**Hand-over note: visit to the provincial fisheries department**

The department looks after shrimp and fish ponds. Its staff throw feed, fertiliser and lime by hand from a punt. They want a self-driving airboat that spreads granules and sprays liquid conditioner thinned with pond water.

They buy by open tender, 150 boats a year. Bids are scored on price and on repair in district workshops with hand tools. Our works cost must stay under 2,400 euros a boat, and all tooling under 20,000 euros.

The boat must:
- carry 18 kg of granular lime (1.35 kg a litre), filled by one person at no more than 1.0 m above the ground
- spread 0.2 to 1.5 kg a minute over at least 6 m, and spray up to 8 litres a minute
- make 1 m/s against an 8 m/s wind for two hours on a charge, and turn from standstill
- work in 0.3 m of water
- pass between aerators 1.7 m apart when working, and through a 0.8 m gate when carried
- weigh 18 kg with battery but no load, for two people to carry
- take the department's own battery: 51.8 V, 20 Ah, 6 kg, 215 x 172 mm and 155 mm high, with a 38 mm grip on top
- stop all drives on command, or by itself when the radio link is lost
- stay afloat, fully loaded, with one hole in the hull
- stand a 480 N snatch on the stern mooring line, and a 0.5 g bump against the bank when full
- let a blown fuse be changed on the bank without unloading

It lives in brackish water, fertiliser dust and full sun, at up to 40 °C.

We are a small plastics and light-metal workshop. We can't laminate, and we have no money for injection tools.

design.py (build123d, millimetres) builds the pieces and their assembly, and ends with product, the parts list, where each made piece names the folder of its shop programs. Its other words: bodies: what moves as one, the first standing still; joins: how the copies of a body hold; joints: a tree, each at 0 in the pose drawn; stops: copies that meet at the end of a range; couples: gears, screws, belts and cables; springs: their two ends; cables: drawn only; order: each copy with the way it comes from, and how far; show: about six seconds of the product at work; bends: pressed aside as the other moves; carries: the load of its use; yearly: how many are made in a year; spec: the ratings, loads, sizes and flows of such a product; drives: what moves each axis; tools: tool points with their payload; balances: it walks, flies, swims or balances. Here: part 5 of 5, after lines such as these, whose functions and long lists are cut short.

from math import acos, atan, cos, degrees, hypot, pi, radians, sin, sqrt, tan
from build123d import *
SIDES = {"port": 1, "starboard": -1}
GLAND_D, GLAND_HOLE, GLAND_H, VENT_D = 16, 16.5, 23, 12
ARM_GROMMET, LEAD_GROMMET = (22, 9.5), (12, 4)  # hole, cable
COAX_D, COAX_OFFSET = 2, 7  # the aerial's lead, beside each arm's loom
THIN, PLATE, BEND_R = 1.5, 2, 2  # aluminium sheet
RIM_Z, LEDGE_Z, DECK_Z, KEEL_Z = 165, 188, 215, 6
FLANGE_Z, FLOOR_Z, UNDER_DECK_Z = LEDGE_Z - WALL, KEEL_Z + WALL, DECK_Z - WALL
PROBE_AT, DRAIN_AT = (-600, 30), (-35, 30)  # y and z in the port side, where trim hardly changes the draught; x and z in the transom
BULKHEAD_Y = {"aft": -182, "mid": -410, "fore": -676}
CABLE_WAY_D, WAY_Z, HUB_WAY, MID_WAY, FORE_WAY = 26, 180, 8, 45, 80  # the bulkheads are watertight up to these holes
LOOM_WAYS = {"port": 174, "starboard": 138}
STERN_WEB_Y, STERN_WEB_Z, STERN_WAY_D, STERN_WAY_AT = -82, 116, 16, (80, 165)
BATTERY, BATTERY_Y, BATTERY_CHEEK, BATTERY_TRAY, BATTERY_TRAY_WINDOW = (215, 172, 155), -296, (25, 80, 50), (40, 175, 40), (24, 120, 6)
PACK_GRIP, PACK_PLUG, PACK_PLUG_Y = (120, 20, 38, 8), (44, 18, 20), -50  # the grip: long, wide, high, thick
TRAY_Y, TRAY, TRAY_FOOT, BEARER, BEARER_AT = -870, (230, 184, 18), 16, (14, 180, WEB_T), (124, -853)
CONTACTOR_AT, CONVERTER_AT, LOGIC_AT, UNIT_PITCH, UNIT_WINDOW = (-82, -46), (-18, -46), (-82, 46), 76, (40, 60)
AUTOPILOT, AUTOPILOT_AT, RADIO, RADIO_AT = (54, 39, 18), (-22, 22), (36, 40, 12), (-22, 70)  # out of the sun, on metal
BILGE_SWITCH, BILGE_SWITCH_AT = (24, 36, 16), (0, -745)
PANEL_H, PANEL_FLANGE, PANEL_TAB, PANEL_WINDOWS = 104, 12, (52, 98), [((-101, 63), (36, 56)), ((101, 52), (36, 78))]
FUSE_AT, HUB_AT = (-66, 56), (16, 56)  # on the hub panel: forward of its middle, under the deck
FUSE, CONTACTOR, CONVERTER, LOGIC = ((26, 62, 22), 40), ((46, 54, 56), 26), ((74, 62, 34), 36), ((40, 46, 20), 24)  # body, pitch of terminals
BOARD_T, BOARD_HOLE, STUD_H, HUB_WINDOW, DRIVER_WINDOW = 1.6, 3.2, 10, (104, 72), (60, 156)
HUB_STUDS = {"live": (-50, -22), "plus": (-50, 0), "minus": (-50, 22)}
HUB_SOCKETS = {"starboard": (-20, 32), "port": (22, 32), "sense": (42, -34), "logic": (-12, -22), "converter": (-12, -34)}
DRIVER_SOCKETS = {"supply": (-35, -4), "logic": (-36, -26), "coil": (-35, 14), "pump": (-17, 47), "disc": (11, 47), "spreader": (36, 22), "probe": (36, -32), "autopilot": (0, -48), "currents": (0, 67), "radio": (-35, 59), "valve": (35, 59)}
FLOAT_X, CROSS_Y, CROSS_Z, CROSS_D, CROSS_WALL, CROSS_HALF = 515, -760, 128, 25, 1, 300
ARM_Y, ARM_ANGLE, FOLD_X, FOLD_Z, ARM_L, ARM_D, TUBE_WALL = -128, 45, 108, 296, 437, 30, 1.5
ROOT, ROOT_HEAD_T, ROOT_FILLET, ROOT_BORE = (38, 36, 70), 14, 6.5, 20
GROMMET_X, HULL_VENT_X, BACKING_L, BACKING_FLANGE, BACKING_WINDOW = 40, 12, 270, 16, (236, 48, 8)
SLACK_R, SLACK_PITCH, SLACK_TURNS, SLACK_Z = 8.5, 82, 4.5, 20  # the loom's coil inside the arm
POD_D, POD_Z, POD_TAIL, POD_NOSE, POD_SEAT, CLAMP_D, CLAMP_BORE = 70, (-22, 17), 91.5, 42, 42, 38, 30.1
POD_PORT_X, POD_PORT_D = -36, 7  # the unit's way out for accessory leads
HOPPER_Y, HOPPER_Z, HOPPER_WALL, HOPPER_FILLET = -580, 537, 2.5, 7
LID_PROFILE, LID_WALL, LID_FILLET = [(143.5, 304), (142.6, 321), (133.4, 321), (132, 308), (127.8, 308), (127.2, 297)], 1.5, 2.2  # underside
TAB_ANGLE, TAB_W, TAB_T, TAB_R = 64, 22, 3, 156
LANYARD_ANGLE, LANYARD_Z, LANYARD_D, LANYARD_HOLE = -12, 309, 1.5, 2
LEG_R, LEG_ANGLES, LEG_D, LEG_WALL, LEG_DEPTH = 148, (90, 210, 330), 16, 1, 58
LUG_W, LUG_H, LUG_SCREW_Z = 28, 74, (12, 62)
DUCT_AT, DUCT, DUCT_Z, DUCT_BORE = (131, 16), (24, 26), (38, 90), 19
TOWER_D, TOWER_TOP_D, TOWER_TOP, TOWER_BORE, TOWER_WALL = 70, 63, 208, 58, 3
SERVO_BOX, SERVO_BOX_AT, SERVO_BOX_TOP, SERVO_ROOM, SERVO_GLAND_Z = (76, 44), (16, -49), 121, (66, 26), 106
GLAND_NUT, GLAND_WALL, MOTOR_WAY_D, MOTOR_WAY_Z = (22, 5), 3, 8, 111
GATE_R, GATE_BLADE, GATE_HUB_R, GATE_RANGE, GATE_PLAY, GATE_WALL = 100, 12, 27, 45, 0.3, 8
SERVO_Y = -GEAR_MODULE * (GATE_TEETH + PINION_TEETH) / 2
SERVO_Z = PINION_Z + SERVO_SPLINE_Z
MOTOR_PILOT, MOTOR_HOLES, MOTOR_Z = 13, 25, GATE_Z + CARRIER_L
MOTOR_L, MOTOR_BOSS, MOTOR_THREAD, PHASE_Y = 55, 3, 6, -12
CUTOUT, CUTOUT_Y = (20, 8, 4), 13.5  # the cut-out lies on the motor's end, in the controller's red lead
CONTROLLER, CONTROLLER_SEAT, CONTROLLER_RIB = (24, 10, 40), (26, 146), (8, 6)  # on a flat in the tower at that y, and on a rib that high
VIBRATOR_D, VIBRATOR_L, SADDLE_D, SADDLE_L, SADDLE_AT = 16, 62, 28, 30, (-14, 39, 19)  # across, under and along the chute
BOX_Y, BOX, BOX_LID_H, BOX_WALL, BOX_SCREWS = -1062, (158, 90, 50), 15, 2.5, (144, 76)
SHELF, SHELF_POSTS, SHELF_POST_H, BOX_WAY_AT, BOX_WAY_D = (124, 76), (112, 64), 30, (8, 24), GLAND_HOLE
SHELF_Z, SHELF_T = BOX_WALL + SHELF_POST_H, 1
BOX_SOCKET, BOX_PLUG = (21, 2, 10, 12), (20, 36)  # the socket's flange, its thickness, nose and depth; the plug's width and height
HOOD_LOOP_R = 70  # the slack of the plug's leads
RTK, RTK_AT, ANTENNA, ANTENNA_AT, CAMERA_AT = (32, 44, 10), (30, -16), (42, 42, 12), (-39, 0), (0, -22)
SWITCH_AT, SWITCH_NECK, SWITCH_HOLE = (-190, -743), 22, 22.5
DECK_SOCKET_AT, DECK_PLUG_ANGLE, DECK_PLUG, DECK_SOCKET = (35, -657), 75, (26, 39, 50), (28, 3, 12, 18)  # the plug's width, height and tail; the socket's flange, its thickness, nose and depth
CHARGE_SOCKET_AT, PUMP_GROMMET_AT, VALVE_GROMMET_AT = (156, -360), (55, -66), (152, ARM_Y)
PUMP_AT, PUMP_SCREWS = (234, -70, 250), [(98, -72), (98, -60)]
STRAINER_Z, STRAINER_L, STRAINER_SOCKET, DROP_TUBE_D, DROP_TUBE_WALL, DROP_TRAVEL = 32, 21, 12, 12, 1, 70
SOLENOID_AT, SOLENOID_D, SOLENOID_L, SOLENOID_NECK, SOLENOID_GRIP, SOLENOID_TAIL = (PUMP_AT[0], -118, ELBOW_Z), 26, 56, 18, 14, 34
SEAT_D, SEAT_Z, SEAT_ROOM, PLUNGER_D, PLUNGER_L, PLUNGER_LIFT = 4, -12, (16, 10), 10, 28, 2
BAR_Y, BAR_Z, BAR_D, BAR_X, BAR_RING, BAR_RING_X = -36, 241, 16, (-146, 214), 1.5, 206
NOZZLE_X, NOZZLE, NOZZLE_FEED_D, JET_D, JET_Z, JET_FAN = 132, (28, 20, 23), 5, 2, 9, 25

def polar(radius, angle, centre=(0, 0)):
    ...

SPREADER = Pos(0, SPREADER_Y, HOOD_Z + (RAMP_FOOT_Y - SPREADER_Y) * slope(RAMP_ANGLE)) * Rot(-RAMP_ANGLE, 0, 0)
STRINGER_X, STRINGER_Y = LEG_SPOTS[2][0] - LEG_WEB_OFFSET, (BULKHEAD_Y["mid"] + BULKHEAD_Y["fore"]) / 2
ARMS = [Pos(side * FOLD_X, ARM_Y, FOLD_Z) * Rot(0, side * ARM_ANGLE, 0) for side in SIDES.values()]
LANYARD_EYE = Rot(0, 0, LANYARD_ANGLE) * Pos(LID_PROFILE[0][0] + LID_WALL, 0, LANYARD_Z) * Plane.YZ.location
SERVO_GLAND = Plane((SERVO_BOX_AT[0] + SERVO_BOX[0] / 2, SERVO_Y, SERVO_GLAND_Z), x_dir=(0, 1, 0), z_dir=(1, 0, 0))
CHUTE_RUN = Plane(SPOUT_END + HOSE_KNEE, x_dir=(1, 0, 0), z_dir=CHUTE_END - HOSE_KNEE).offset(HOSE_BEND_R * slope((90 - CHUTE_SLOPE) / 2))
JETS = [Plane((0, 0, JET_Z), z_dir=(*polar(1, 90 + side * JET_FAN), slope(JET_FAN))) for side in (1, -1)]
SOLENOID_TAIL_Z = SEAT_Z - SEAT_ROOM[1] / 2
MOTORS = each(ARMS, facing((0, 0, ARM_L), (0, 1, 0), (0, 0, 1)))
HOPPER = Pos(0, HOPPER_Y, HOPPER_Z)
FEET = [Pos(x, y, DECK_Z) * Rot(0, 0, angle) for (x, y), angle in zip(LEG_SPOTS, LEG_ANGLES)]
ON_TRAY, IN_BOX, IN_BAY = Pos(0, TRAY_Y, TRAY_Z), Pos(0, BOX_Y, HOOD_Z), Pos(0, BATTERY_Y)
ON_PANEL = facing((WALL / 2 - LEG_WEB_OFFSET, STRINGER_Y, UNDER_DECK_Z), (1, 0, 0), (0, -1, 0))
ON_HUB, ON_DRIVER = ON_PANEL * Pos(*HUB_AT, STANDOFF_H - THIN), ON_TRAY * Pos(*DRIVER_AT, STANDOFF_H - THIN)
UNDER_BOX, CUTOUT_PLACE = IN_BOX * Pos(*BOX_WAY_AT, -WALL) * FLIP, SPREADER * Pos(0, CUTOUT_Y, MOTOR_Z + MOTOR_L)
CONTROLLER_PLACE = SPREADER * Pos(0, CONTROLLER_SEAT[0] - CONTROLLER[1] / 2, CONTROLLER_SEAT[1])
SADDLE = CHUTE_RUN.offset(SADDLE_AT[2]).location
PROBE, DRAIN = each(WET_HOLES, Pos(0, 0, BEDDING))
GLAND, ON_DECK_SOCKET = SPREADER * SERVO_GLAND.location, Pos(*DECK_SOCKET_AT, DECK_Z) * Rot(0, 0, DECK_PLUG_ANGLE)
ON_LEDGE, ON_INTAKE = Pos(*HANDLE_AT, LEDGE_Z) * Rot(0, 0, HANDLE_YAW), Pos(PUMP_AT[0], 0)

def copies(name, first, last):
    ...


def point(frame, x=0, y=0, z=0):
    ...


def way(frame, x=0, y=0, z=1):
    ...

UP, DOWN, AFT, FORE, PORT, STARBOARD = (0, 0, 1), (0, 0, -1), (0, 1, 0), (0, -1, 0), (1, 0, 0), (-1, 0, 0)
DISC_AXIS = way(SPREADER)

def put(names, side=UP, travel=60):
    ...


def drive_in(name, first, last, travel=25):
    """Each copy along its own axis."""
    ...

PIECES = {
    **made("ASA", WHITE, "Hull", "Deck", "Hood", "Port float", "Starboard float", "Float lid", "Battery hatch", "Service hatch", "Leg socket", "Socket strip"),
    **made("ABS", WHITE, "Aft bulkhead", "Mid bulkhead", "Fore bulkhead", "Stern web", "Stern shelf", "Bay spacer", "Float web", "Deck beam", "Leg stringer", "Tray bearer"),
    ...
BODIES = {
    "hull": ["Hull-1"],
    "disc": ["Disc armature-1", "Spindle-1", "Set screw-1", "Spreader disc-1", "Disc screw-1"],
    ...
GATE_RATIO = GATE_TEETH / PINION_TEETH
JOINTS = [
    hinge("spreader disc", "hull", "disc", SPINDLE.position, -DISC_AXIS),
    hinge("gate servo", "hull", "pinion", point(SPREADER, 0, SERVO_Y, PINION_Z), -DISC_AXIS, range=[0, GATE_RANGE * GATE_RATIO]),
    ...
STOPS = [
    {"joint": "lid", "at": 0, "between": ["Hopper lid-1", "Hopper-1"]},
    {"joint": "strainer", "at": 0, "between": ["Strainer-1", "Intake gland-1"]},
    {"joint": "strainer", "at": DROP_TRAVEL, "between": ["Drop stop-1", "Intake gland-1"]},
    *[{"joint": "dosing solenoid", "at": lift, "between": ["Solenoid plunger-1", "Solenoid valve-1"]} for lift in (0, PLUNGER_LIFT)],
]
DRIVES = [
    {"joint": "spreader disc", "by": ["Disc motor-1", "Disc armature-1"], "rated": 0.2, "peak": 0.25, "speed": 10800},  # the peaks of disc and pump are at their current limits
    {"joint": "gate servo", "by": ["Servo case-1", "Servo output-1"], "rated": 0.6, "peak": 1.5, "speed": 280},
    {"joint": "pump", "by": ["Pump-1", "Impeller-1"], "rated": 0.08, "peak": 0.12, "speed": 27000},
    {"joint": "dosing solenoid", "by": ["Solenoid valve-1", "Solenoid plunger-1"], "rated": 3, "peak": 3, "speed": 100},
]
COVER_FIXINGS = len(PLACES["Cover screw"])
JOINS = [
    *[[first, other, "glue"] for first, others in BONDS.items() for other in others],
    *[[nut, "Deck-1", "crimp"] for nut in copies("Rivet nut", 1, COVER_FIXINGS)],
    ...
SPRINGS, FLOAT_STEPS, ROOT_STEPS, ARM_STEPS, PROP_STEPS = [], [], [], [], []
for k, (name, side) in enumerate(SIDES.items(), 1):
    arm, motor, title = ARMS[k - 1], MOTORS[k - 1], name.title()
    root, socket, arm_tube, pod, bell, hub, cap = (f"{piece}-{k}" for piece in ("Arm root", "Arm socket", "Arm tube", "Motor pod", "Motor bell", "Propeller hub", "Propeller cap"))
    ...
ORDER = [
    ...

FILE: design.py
    {
        "group": "disc drive",
        "steps": [
            {"put": ["Motor carrier-1"]},
            *[put(part, DISC_AXIS) for part in ("Carrier ring-1", ["Disc motor-1", "Disc armature-1"], "Thermal cutout-1")],
            *[put(part, -DISC_AXIS) for part in ("Shaft seal-1", "Gate-1", "Gate plate-1", copies("Motor screw", 1, 2), "Spindle-1")],
            *drive_in("Set screw", 1, 1),
            put("Feed guide-1", -DISC_AXIS),
            *drive_in("Tapping screw", 9, 10),
        ],
    },
    {"group": "tower cap", "steps": [{"put": ["Tower cap-1"]}, put("Vent-1", DISC_AXIS), put("Cap ring-1", -DISC_AXIS)]},
    {
        "group": "spreader",
        "steps": [
            {"put": ["Spreader brim-1"]},
            put("Motor tower-1", DISC_AXIS),
            put("Spreader inlet-1", way(SPREADER, *AFT)),
            *[put(part, DISC_AXIS, 190) for part in ("Tower brace-1", ["Servo case-1", "Servo output-1"], copies("Tapping screw", 5, 8))],
            *[put(part, DISC_AXIS, 100) for part in ("Gland nut-3", "Servo gasket-1", "Servo lid-1", copies("Servo lid screw", 1, 2), "Disc controller-1")],
            *[put(part, -DISC_AXIS, 100) for part in ("Gate pinion-1", "Board screw-13", "Gate wiper-1", "Gate ring-1", "@disc drive")],
            put(copies("Brim screw", 1, 2), DISC_AXIS),
            *[put(part, -DISC_AXIS) for part in (copies("Lock nut", 9, 10), "Spreader disc-1", "Disc screw-1")],
            put("Gland-1", way(GLAND)),
            put("@tower cap", DISC_AXIS, 100),  # once motor and cut-out are plugged to the controller
        ],
    },
    {"group": "case", "steps": [{"put": ["Spreader skirt-1"]}, put("Spreader floor-1", -DISC_AXIS), *drive_in("Tapping screw", 11, 12)]},
    {
        "group": "hood",
        "steps": [
            {"put": ["Hood-1"]},
            put("Navigation box-1"),
            put("Box socket-1", DOWN),
            put([*copies("Shelf post", 1, 4), "Gland nut-4"]),
            put("RTK receiver-1"),
            put([*copies("Post screw", 1, 4), "Box plug-1"], DOWN),
            *[put(part) for part in ("Antenna shelf-1", copies("Board screw", 9, 12), ["Antenna-1", "Camera-1"], "Box lid-1", copies("Box screw", 1, 4))],
            *[put(part, DISC_AXIS, 100) for part in (copies("Spacer", 1, 4), "@case", "@spreader", copies("Case bolt", 1, 4))],
        ],
    },
    put("@hood"),
    put("Service hatch-1"),
    *drive_in("Cover screw", 11, COVER_FIXINGS, 15),
    {"group": "chute", "steps": [{"put": ["Chute-1"]}, put("Vibrator saddle-1", way(SADDLE, 0, -1, 0)), put("Vibrator-1", STARBOARD)]},
    put("@chute", -CHUTE_RUN.z_dir),
    {"group": "hose", "steps": [{"put": ["Chute hose-1"]}, *drive_in("Hose clamp", 1, 2)]},
    put("@hose", -CHUTE_RUN.z_dir),
    {"put": ["Deck plug-1"], "path": [(0, 0, 15), (0, 300, 0), (0, 0, 300)]},
    put("Charge cap-1"),
    # the legs are screwed to their feet first, and bonded into the sockets as they then stand
    put(copies("Leg", 1, 3)),
    *drive_in("Short screw", 1, 3),
    {
        "group": "hopper",
        "steps": [
            {"put": ["Hopper-1"]},
            *[put(f"Leg socket-{k}", (*polar(1, angle), 0)) for k, angle in enumerate(LEG_ANGLES, 1)],
            *[put(f"Socket strip-{k}", (*polar(-1, angle), 0)) for k, angle in enumerate(LEG_ANGLES, 1)],
            *drive_in("Socket screw", 1, 6),
        ],
    },
    put("@hopper", UP, 80),
    {"group": "lid", "steps": [{"put": ["Hopper lid-1"]}, put("Lid seal-1", DOWN), put("Lid tab-1", (*polar(1, TAB_ANGLE), 0))]},
    put("@lid"),
    put("Battery-1", UP, 220),
    {"group": "hatch", "steps": [{"put": ["Battery hatch-1"]}, put(copies("Battery pad", 1, 2), DOWN)]},
    put("@hatch", UP, 70),
    put(copies("Cover screw", 1, 10)),
    *FLOAT_STEPS,
    *PROP_STEPS,
]


def cable(d, colour, *stations):
    """Each station is a point and a direction, after its body if that isn't the hull."""
    return {"d": d, "finish": f"{colour} rubber", "through": [["hull", *station][-3:] for station in stations]}


def on(frame, place, direction):
    return point(frame, *place), way(frame, *direction)


def terminal(frame, place, unit, end):
    """One of a flanged unit's two studs: that toward its frame's +y (1) or -y (-1)."""
    return point(frame * Pos(place), 0, end * unit[1] / 2, unit[0][2] + 8)


def through(bulkhead_name, x, up, direction=AFT):
    """In a cable way, that far over its middle."""
    return (x, BULKHEAD_Y[bulkhead_name], WAY_Z + up), direction


def up_the_arm(name, arm, start, radius, phase):
    """From the deck through the fold, and along a helix that swells over its first turn and shrinks over its last; it pays out when the arm folds."""

    def helix(turns):
        swell = sin(pi / 2 * min(1, turns, SLACK_TURNS - turns)) ** 2
        return Vector(*polar(start + (radius - start) * swell, phase + 360 * turns), SLACK_Z + SLACK_PITCH * turns)

    coil = [(helix(k / 4), helix(k / 4 + 0.01) - helix(k / 4 - 0.01)) for k in range(round(4 * SLACK_TURNS) + 1)]
    return [((SIDES[name] * GROMMET_X, ARM_Y + start, DECK_Z), UP), *[on(arm, (0, start, z), UP) for z in (-ROOT[2], -30)], *[(f"{name} arm", *on(arm, *station)) for station in coil]]


def down_the_hull(name, x, up):
    """Along the battery bay's port side, that far from the middle of a loom's ways."""
    return [through(bulkhead_name, LOOM_WAYS[name] + x, up) for bulkhead_name in ("mid", "aft")]


def across_the_stern(name, up, aft):
    """From the aft bulkhead to below an arm's grommet."""
    return (SIDES[name] * GROMMET_X + 50, ARM_Y + aft, WAY_Z + up - 20 + 8 * SIDES[name]), STARBOARD


def motor_cable(name, arm, motor):
    """It stays in the boat; the power unit plugs on to it inside the arm's end."""
    plug = HUB[name]
    return cable(
        ARM_GROMMET[1],
        "black",
        (plug, PORT),
        (plug + Vector(50, 0, 0), PORT),
        *down_the_hull(name, 0, 3),
        across_the_stern(name, 3, 0),
        *up_the_arm(name, arm, 0, SLACK_R, -90),
        (f"{name} arm", *on(motor, (-8, 0, POD_Z[0] + 11), (1, 0, -0.7))),
    )


def aft_from(start, x, up, rise=65):
    """From the power tray aft, over the cross tube and through the fore bulkhead."""
    return [(start, UP), (start + Vector(0, 4, rise), (0, 1, 4)), ((x, CROSS_Y + 20, WAY_Z + up), AFT), through("fore", x, up)]


def to_the_stern(start, name, x, up):
    """From the power tray, under the port stringer, and on beside a loom."""
    return [*aft_from(start, FORE_WAY + x, up), ((LOOM_WAYS[name] + x - 20, STRINGER_Y, WAY_Z + up - 6), (1, 2, 0)), *down_the_hull(name, x, up)]


def aerial_cable(name, arm, motor):
    """Coax, unbroken from the radio to an aerial."""
    side = SIDES[name]
    return cable(
        COAX_D,
        "black",
        *to_the_stern(point(ON_RADIO, 6 * side, 14), name, 2 * side, 3 - COAX_OFFSET),
        across_the_stern(name, 3 - COAX_OFFSET, COAX_OFFSET),
        *up_the_arm(name, arm, COAX_OFFSET, SLACK_R + 1, 90),
        *[(f"{name} arm", *on(motor, *station)) for station in (((POD_PORT_X, 0, POD_Z[0] + 8), DOWN), ((POD_PORT_X, 0, POD_Z[0] + 2), DOWN), ((POD_PORT_X + 8, 0, POD_Z[0] - 6), PORT), ((-14, 0, POD_Z[0] - 4), PORT))],
    )


def hub_cable(d, colour, start, x, up, end):
    """From the power tray to the hub board, along in front of its parts."""
    return cable(d, colour, *aft_from(start, HUB_WAY + x, up, 40), ((24, end.Y - 30, end.Z), AFT), (end, STARBOARD))


def jumper(d, colour, start, end, rise):
    """An arch between two things on the power tray."""
    middle = (start + end) / 2
    return cable(d, colour, (start, UP), ((middle.X, middle.Y, max(start.Z, end.Z) + rise), (end.X - start.X, end.Y - start.Y, 0)), (end, DOWN))


def box_cable(start, x):
    """To the plug under the hood, by a loop that lets the hood be stood beside its opening."""
    loop = [((*polar(HOOD_LOOP_R + x, angle, (0, TRAY_Y - 40)), 140 + angle / 30), (*polar(1, angle + 90), 0)) for angle in range(180, 541, 90)]
    plug = point(UNDER_BOX, -x, 0, BOX_PLUG[1])
    return cable(3.5, "grey", (start, UP), *loop, (plug + Vector(-12, 22, -24), (1, -2, 0)), (plug, UP))


def leads(*stations):
    """A red and a black lead, side by side."""
    return [cable(1.3, colour, *[(place + Vector(0.5, 0.5, 0) * side, direction) for place, direction in stations]) for side, colour in ((1, "red"), (-1, "black"))]


def phase_lead(x):
    """From the disc motor's end to its plug on top of the controller, under the cap."""
    top = CONTROLLER_SEAT[1] + CONTROLLER[2]
    return cable(2.5, "black", *[on(SPREADER, (x, PHASE_Y, z), UP) for z in (MOTOR_Z + MOTOR_L, top)], on(SPREADER, (x, 4, top + 14), AFT), on(CONTROLLER_PLACE, (x, 0, CONTROLLER[2]), DOWN))


def disc_lead(side, colour, end, d=2):
    foot, gap = MOTOR_WAY_Z, 4 - TOWER_BORE / 2
    return cable(
        d,
        colour,
        on(SPREADER, (SERVO_GLAND.origin.X - 8, SERVO_Y + side, SERVO_GLAND_Z), STARBOARD),
        *[on(SPREADER, (side, gap - run, foot - 2), AFT) for run in (16, 8)],
        on(SPREADER, (side, gap, foot + 6), UP),
        on(SPREADER, (side * 4, gap, TAG_Z), UP),
        on(SPREADER, (side * 8, gap / 2, TAG_Z + 14), (side, 4, 0)),
        end,
    )


HUB = {name: point(ON_HUB, *place, BOARD_T + STUD_H * (name in HUB_STUDS)) for name, place in (HUB_STUDS | HUB_SOCKETS).items()}
DRIVER = {name: point(ON_DRIVER, *place, BOARD_T) for name, place in DRIVER_SOCKETS.items()}

LOAD_PLUG, CHARGE_PLUG = (Pos(MID_WAY, BATTERY_Y + end * PACK_PLUG_Y, FLOOR_Z + THIN + BATTERY[2] + PACK_PLUG[2] / 2) for end in (1, -1))
SWITCH, ON_SHELF, TAG_Z = Pos(*SWITCH_AT, UNDER_DECK_Z - 40), IN_BOX * Pos(0, 0, SHELF_Z + SHELF_T), MOTOR_Z + MOTOR_L + 7
ON_AUTOPILOT, ON_RADIO = ON_TRAY * Pos(*AUTOPILOT_AT, AUTOPILOT[2]), ON_TRAY * Pos(*RADIO_AT, RADIO[2])
FUSE_IN, FUSE_OUT = (terminal(ON_PANEL, FUSE_AT, FUSE, end) for end in (-1, 1))
LIVE, SWITCHED, CONVERTER_IN, CONVERTER_OUT, LOGIC_IN, LOGIC_OUT = (terminal(ON_TRAY, *unit, end) for unit in ((CONTACTOR_AT, CONTACTOR), (CONVERTER_AT, CONVERTER), (LOGIC_AT, LOGIC)) for end in (1, -1))
COIL, ENABLE = (point(ON_TRAY * Pos(place), x, 0, unit[0][2]) for place, unit, x in ((CONTACTOR_AT, CONTACTOR, 16), (CONVERTER_AT, CONVERTER, -20)))


def from_pack(x):
    """From the pack's plug forward, that far beside the way's middle."""
    return [on(LOAD_PLUG, (x, -PACK_PLUG[1] / 2, 0), FORE), through("mid", MID_WAY + x, 0, FORE)]


# Rails
#   58.8 V, 40 A (80 A peak): battery, 100 A fuse, isolator (the stop key; it cuts everything), contactor, hub board; 16 mm2 leads
#   12 V, 30 A, for disc, pump, dosing solenoid and vibrator: converter, behind the contactor and a 10 A fuse on the hub;
#     its on/off input hangs on the contactor's coil, so that it draws nothing through the precharge resistor
#   12 V, 3 A, for the coil and the 5 V rail: logic converter, behind a 3 A fuse on the hub's live stud, ahead of the contactor;
#     the 30 A rail backs it up through a 2 A fuse and diodes
#   5 V, 5 A: step-down regulator on the driver board, for servo, probe, bilge sensor, autopilot, RTK receiver, radio and camera
#   charging, 58.8 V 15 A: charge socket, straight to the pack's own protected charge port
#   the fuses that are changed lie under the service hatch; those on the driver board reset themselves
# Loads
#   propeller motors, 40 A peak each: their own controllers; a 40 A fuse and an XT60 plug each on the hub; sheathed looms of 2 x 4 mm2 thin-wall and a CAN pair
#   disc motor 4.1 A (12 A in its phases, limited to 15): driver board, limited to 5.6 A, 6 A fuse, disc socket; deck socket and plug, spreader cable, thermal cut-out, disc controller
#     the board's switch is pulsed for 0.2 s to charge the controller, then held on; the speed comes from the autopilot, by the deck socket's eighth pole and the servo's minus
#   pump 4.2 A: driver board, limited to 6.3 A, 7 A fuse, pump socket; pump cable
#   both currents and both limits go to the autopilot: over the rated current it shuts the gate and stops the motor,
#     and when the pump's falls to its dry value it shuts the solenoid valve and stops the pump
#   dosing solenoid 0.33 A: driver board, valve socket; valve cable
#   gate servo 2 A, vibrator 0.25 A: driver board, spreader socket; deck socket and plug, spreader cable and vibrator lead
#   contactor coil 0.25 A: driver board, coil socket, through two switches in series: the radio's own output opens one
#     on a handset stop or a lost link, and a watchdog the other 0.2 s after the autopilot's last pulse
#   water probe: driver board, probe socket; pack voltage and CAN bus: hub, sense socket; both go on to the autopilot, as does the bilge sensor
#   RTK receiver and camera: box socket and plug; aerials: a coax each from the radio
CABLES = [
    cable(7, "red", *from_pack(-5), (FUSE_IN, (-1, -1, 0))),
    cable(7, "red", (FUSE_OUT, DOWN), on(ON_PANEL, (0, PANEL_H + 16, 30), PORT), through("fore", HUB_WAY - 4, -7, FORE), on(SWITCH, (110, 20, 0), STARBOARD), on(SWITCH, (4, 10, 0), STARBOARD)),
    cable(7, "red", on(SWITCH, (0, -14, 0), FORE), on(SWITCH, (60, -110, -20), (1, -1, -0.5)), (LIVE, DOWN)),
    hub_cable(7, "red", LIVE, 0, 0, HUB["live"]),
    hub_cable(7, "red", SWITCHED, 4, -7, HUB["plus"]),
    cable(7, "black", *from_pack(5), (HUB["minus"] + Vector(40, 22, 6), (-1, -2, -0.7)), (HUB["minus"], STARBOARD)),
    *[lead(*unit) for lead in (motor_cable, aerial_cable) for unit in zip(SIDES, ARMS, MOTORS)],
    hub_cable(5, "black", CONVERTER_IN, 7, 4, HUB["converter"]),
    hub_cable(4, "black", LOGIC_IN, 0, 8, HUB["logic"]),
    hub_cable(3.5, "grey", point(ON_AUTOPILOT, -20, 12), -7, 4, HUB["sense"]),
    jumper(8, "black", CONVERTER_OUT, DRIVER["supply"], 34),
    jumper(4, "black", LOGIC_OUT, DRIVER["logic"], 60),
    jumper(3, "black", DRIVER["coil"], COIL, 24),
    jumper(2, "black", COIL, ENABLE, 12),
    jumper(3.5, "grey", DRIVER["autopilot"], point(ON_AUTOPILOT, 20, -12), 50),
    jumper(2.5, "grey", DRIVER["currents"], point(ON_AUTOPILOT, 20, 0), 40),
    jumper(2, "grey", DRIVER["radio"], point(ON_RADIO, 12, -4), 20),
    jumper(2.5, "grey", point(ON_AUTOPILOT, 0, 12), point(ON_RADIO, 0, -12), 12),
    jumper(2.5, "grey", Vector(*BILGE_SWITCH_AT, FLOOR_Z + BILGE_SWITCH[2]), point(ON_AUTOPILOT, 20, 12), 34),
    cable(6, "black", on(CHARGE_PLUG, (PACK_PLUG[0] / 2, 0, 0), PORT), ((CHARGE_SOCKET_AT[0] - 40, BATTERY_Y - PACK_PLUG_Y, 172), (3, 0, -1)), ((CHARGE_SOCKET_AT[0], BATTERY_Y - 20, 160), FORE), ((*CHARGE_SOCKET_AT, DECK_Z - DECK_SOCKET[3]), UP)),
    cable(
        LEAD_GROMMET[1],
        "black",
        *to_the_stern(DRIVER["pump"], "starboard", -7, -5),
        ((STERN_WAY_AT[0], STERN_WEB_Y, STERN_WAY_AT[1]), (-1, 2, 0)),
        *[((*PUMP_GROMMET_AT, DECK_Z - z), UP) for z in (20, 0)],
        ((PUMP_AT[0] - 124, *PUMP_AT[1:]), PORT),
    ),
    cable(
        LEAD_GROMMET[1],
        "black",
        *to_the_stern(DRIVER["valve"], "starboard", 7, -5),
        *[((*VALVE_GROMMET_AT, DECK_Z + z), UP) for z in (-10, 4)],
        on(Pos(SOLENOID_AT), (-SOLENOID_D / 2, 0, 10 - SOLENOID_L), PORT),
    ),
    cable(3, "grey", *aft_from(DRIVER["probe"], MID_WAY + 8, 3), ((MID_WAY + 40, PROBE_AT[0] - 30, 110), DOWN), on(PROBE, (0, 0, -50), UP)),
    *[cable(4.5, "black", *aft_from(DRIVER[socket], MID_WAY + x - 3, -6), ((DECK_SOCKET_AT[0] + x, DECK_SOCKET_AT[1], DECK_Z - DECK_SOCKET[3]), UP)) for socket, x in (("disc", -3), ("spreader", 3))],
    cable(2, "grey", *aft_from(point(ON_AUTOPILOT), MID_WAY - 3, 0), ((*DECK_SOCKET_AT, DECK_Z - DECK_SOCKET[3]), UP)),
    cable(
        6.5,
        "black",
        on(ON_DECK_SOCKET, (DECK_PLUG[2], 0, DECK_PLUG[1] - 2), PORT),
        on(ON_DECK_SOCKET, (DECK_PLUG[2] + 24, -26, DECK_PLUG[1] + 12), FORE),
        on(ON_DECK_SOCKET, (DECK_PLUG[2] - 10, -56, DECK_PLUG[1] + 24), (-3, -1, 0)),
        on(SPREADER, (DUCT_AT[0], DUCT_AT[1] + 30, DUCT_Z[0] - 30), FORE),
        *[on(SPREADER, (*DUCT_AT, z), UP) for z in DUCT_Z],
        on(SPREADER, (DUCT_AT[0] - 2, DUCT_AT[1] - 28, DUCT_Z[1] + 28), FORE),
        on(GLAND, (0, 0, GLAND_H), DOWN),
        on(GLAND, (0, 0, -8), DOWN),
    ),
    disc_lead(1, "red", on(CUTOUT_PLACE, (-6, 0, CUTOUT[2]), DOWN)),
    cable(2, "red", on(CUTOUT_PLACE, (6, 0, CUTOUT[2]), UP), on(CONTROLLER_PLACE, (8, -2, 0), UP)),
    disc_lead(-1, "black", on(CONTROLLER_PLACE, (-8, -CONTROLLER[1] / 2, 3), AFT)),
    disc_lead(-2.6, "grey", on(CONTROLLER_PLACE, (-8, -CONTROLLER[1] / 2, 8), AFT), 1.3),
    *[phase_lead(x) for x in (-3, 0, 3)],
    *leads(on(GLAND, (-3, 0, -8), DOWN), on(SPREADER, (22, SERVO_Y - 3, SERVO_Z + 26.7), (-1, 0, -1))),
    cable(3, "black", on(ON_DECK_SOCKET, (DECK_PLUG[2], 0, DECK_PLUG[1] + 4), PORT), on(ON_DECK_SOCKET, (DECK_PLUG[2] + 30, 0, DECK_PLUG[1] + 60), UP), on(SADDLE, (SADDLE_AT[0] + VIBRATOR_L / 2, -SADDLE_AT[1], 0), STARBOARD)),
    box_cable(point(ON_AUTOPILOT, -20, 0), -2),
    box_cable(point(ON_RADIO, -12, -4), 2),
    *leads(on(UNDER_BOX, (3, 0, -BOX_SOCKET[3]), DOWN), on(IN_BOX, (18, 12, 22), (1, -2, 0)), on(IN_BOX, (RTK_AT[0] - 6, 0, BOX_WALL + RTK[2]), DOWN)),
    *leads(on(UNDER_BOX, (0, 2, -BOX_SOCKET[3]), DOWN), on(ON_SHELF, (BOX_WAY_AT[0], BOX_WAY_AT[1] - 2, 0), UP), on(ON_SHELF, (0, CAMERA_AT[1] + 11, 18), FORE)),
    cable(2, "black", on(ON_SHELF, (ANTENNA_AT[0] + ANTENNA[0] / 2, 14, 8), PORT), on(ON_SHELF, (BOX_WAY_AT[0], BOX_WAY_AT[1] + 3, 0), (1, 0, -2)), on(IN_BOX, (RTK_AT[0] + 6, RTK_AT[1] + RTK[1] / 2, 9), FORE)),
    # the lid's lanyard, a cord that is tied round the port leg; its knots aren't drawn
    cable(
        LANYARD_D,
        "light grey",
        ("lid", *on(HOPPER * LANYARD_EYE, (0, 0, -LID_WALL), UP)),
        *[on(HOPPER, (*polar(r, LANYARD_ANGLE), z), DOWN) for r, z in ((LEG_R + 14, 240), (LEG_R - 6, LUG_H))],
        on(FEET[2], (0, LEG_D / 2, HOPPER_Z - DECK_Z - 26), (0, -1, -1)),
    ),
]

JET_MOUTHS = [point(Pos(side * NOZZLE_X, BAR_Y, DECK_Z) * JETS[0].location, z=10) for side in SIDES.values()]
DOSE_MOUTH, DOSING = point(Pos(SOLENOID_AT), 0, 2 - SOLENOID_TAIL, SOLENOID_TAIL_Z), {"dosing valve": 90, "dosing solenoid": PLUNGER_LIFT}

product = {
    "name": "Autonomous spreader airboat",
    "yearly": 150,
    "pieces": PIECES,
    "bodies": BODIES,
    "joins": JOINS,
    "joints": JOINTS,
    "stops": STOPS,
    "couples": [{"follows": "gate", "drive": "gate servo", "ratio": 1 / GATE_RATIO, "between": ["Gate-1", "Gate pinion-1"]}],
    "bends": [["Lid seal-1", "Hopper-1"]],
    "springs": SPRINGS,
    "drives": DRIVES,
    "tools": [{"on": "Hopper-1", "at": point(HOPPER, 0, 0, 140), "payload_kg": 18}],
    "carries": [{"on": ["Hopper-1"], "newtons": 177}],
    "balances": True,  # it floats
    "cables": CABLES,
    "order": ORDER,
    "show": [
        {"move": {"port propeller": 720, "starboard propeller": -720, "spreader disc": 720}, "seconds": 1.5, "steady": True},
        {"move": {"port propeller": 1800, "starboard propeller": -1800, "spreader disc": 1800, "gate servo": GATE_RANGE * GATE_RATIO, "pump": 1080}, "seconds": 1.5, "steady": True},
        {"move": {"port propeller": 3240, "starboard propeller": -2160, "spreader disc": 2880, "pump": 2160, "dosing solenoid": PLUNGER_LIFT}, "seconds": 2, "steady": True},
        {"move": {"port propeller": 3960, "starboard propeller": -2880, "spreader disc": 3600, "gate servo": 0, "pump": 3240, "dosing solenoid": 0}, "seconds": 1.5, "steady": True},
    ],
    "spec": {
        "grams": 18000,
        # the units' full thrust, for strength. Afloat each controller holds its stored ceiling of 4000 rpm, whatever autopilot or handset ask:
        # 45 N a side, or 48 N m against the 74 N m or more that hull and floats give back, which trims the bow down by 5 to 6 degrees
        "loads": [
            *[{"on": pod, "newtons": 85, "way": FORE} for pod in copies("Motor pod", 1, 2)],
            {"on": "Stern eye-1", "newtons": 480, "way": AFT},  # a snatch on the mooring line, laden
        ],
        "flows": [
            *[{"of": "water", "bar": 1, "in": point(ON_INTAKE, z=STRAINER_Z + 2), "out": jet, "bore": 1} for jet in JET_MOUTHS],
            *[{"of": "water", "bar": 1, "in": DOSE_MOUTH, "out": JET_MOUTHS[0], "open": DOSING, "shut": DOSING | {valve: 0}, "bore": 1} for valve in DOSING],
        ],
    },
}
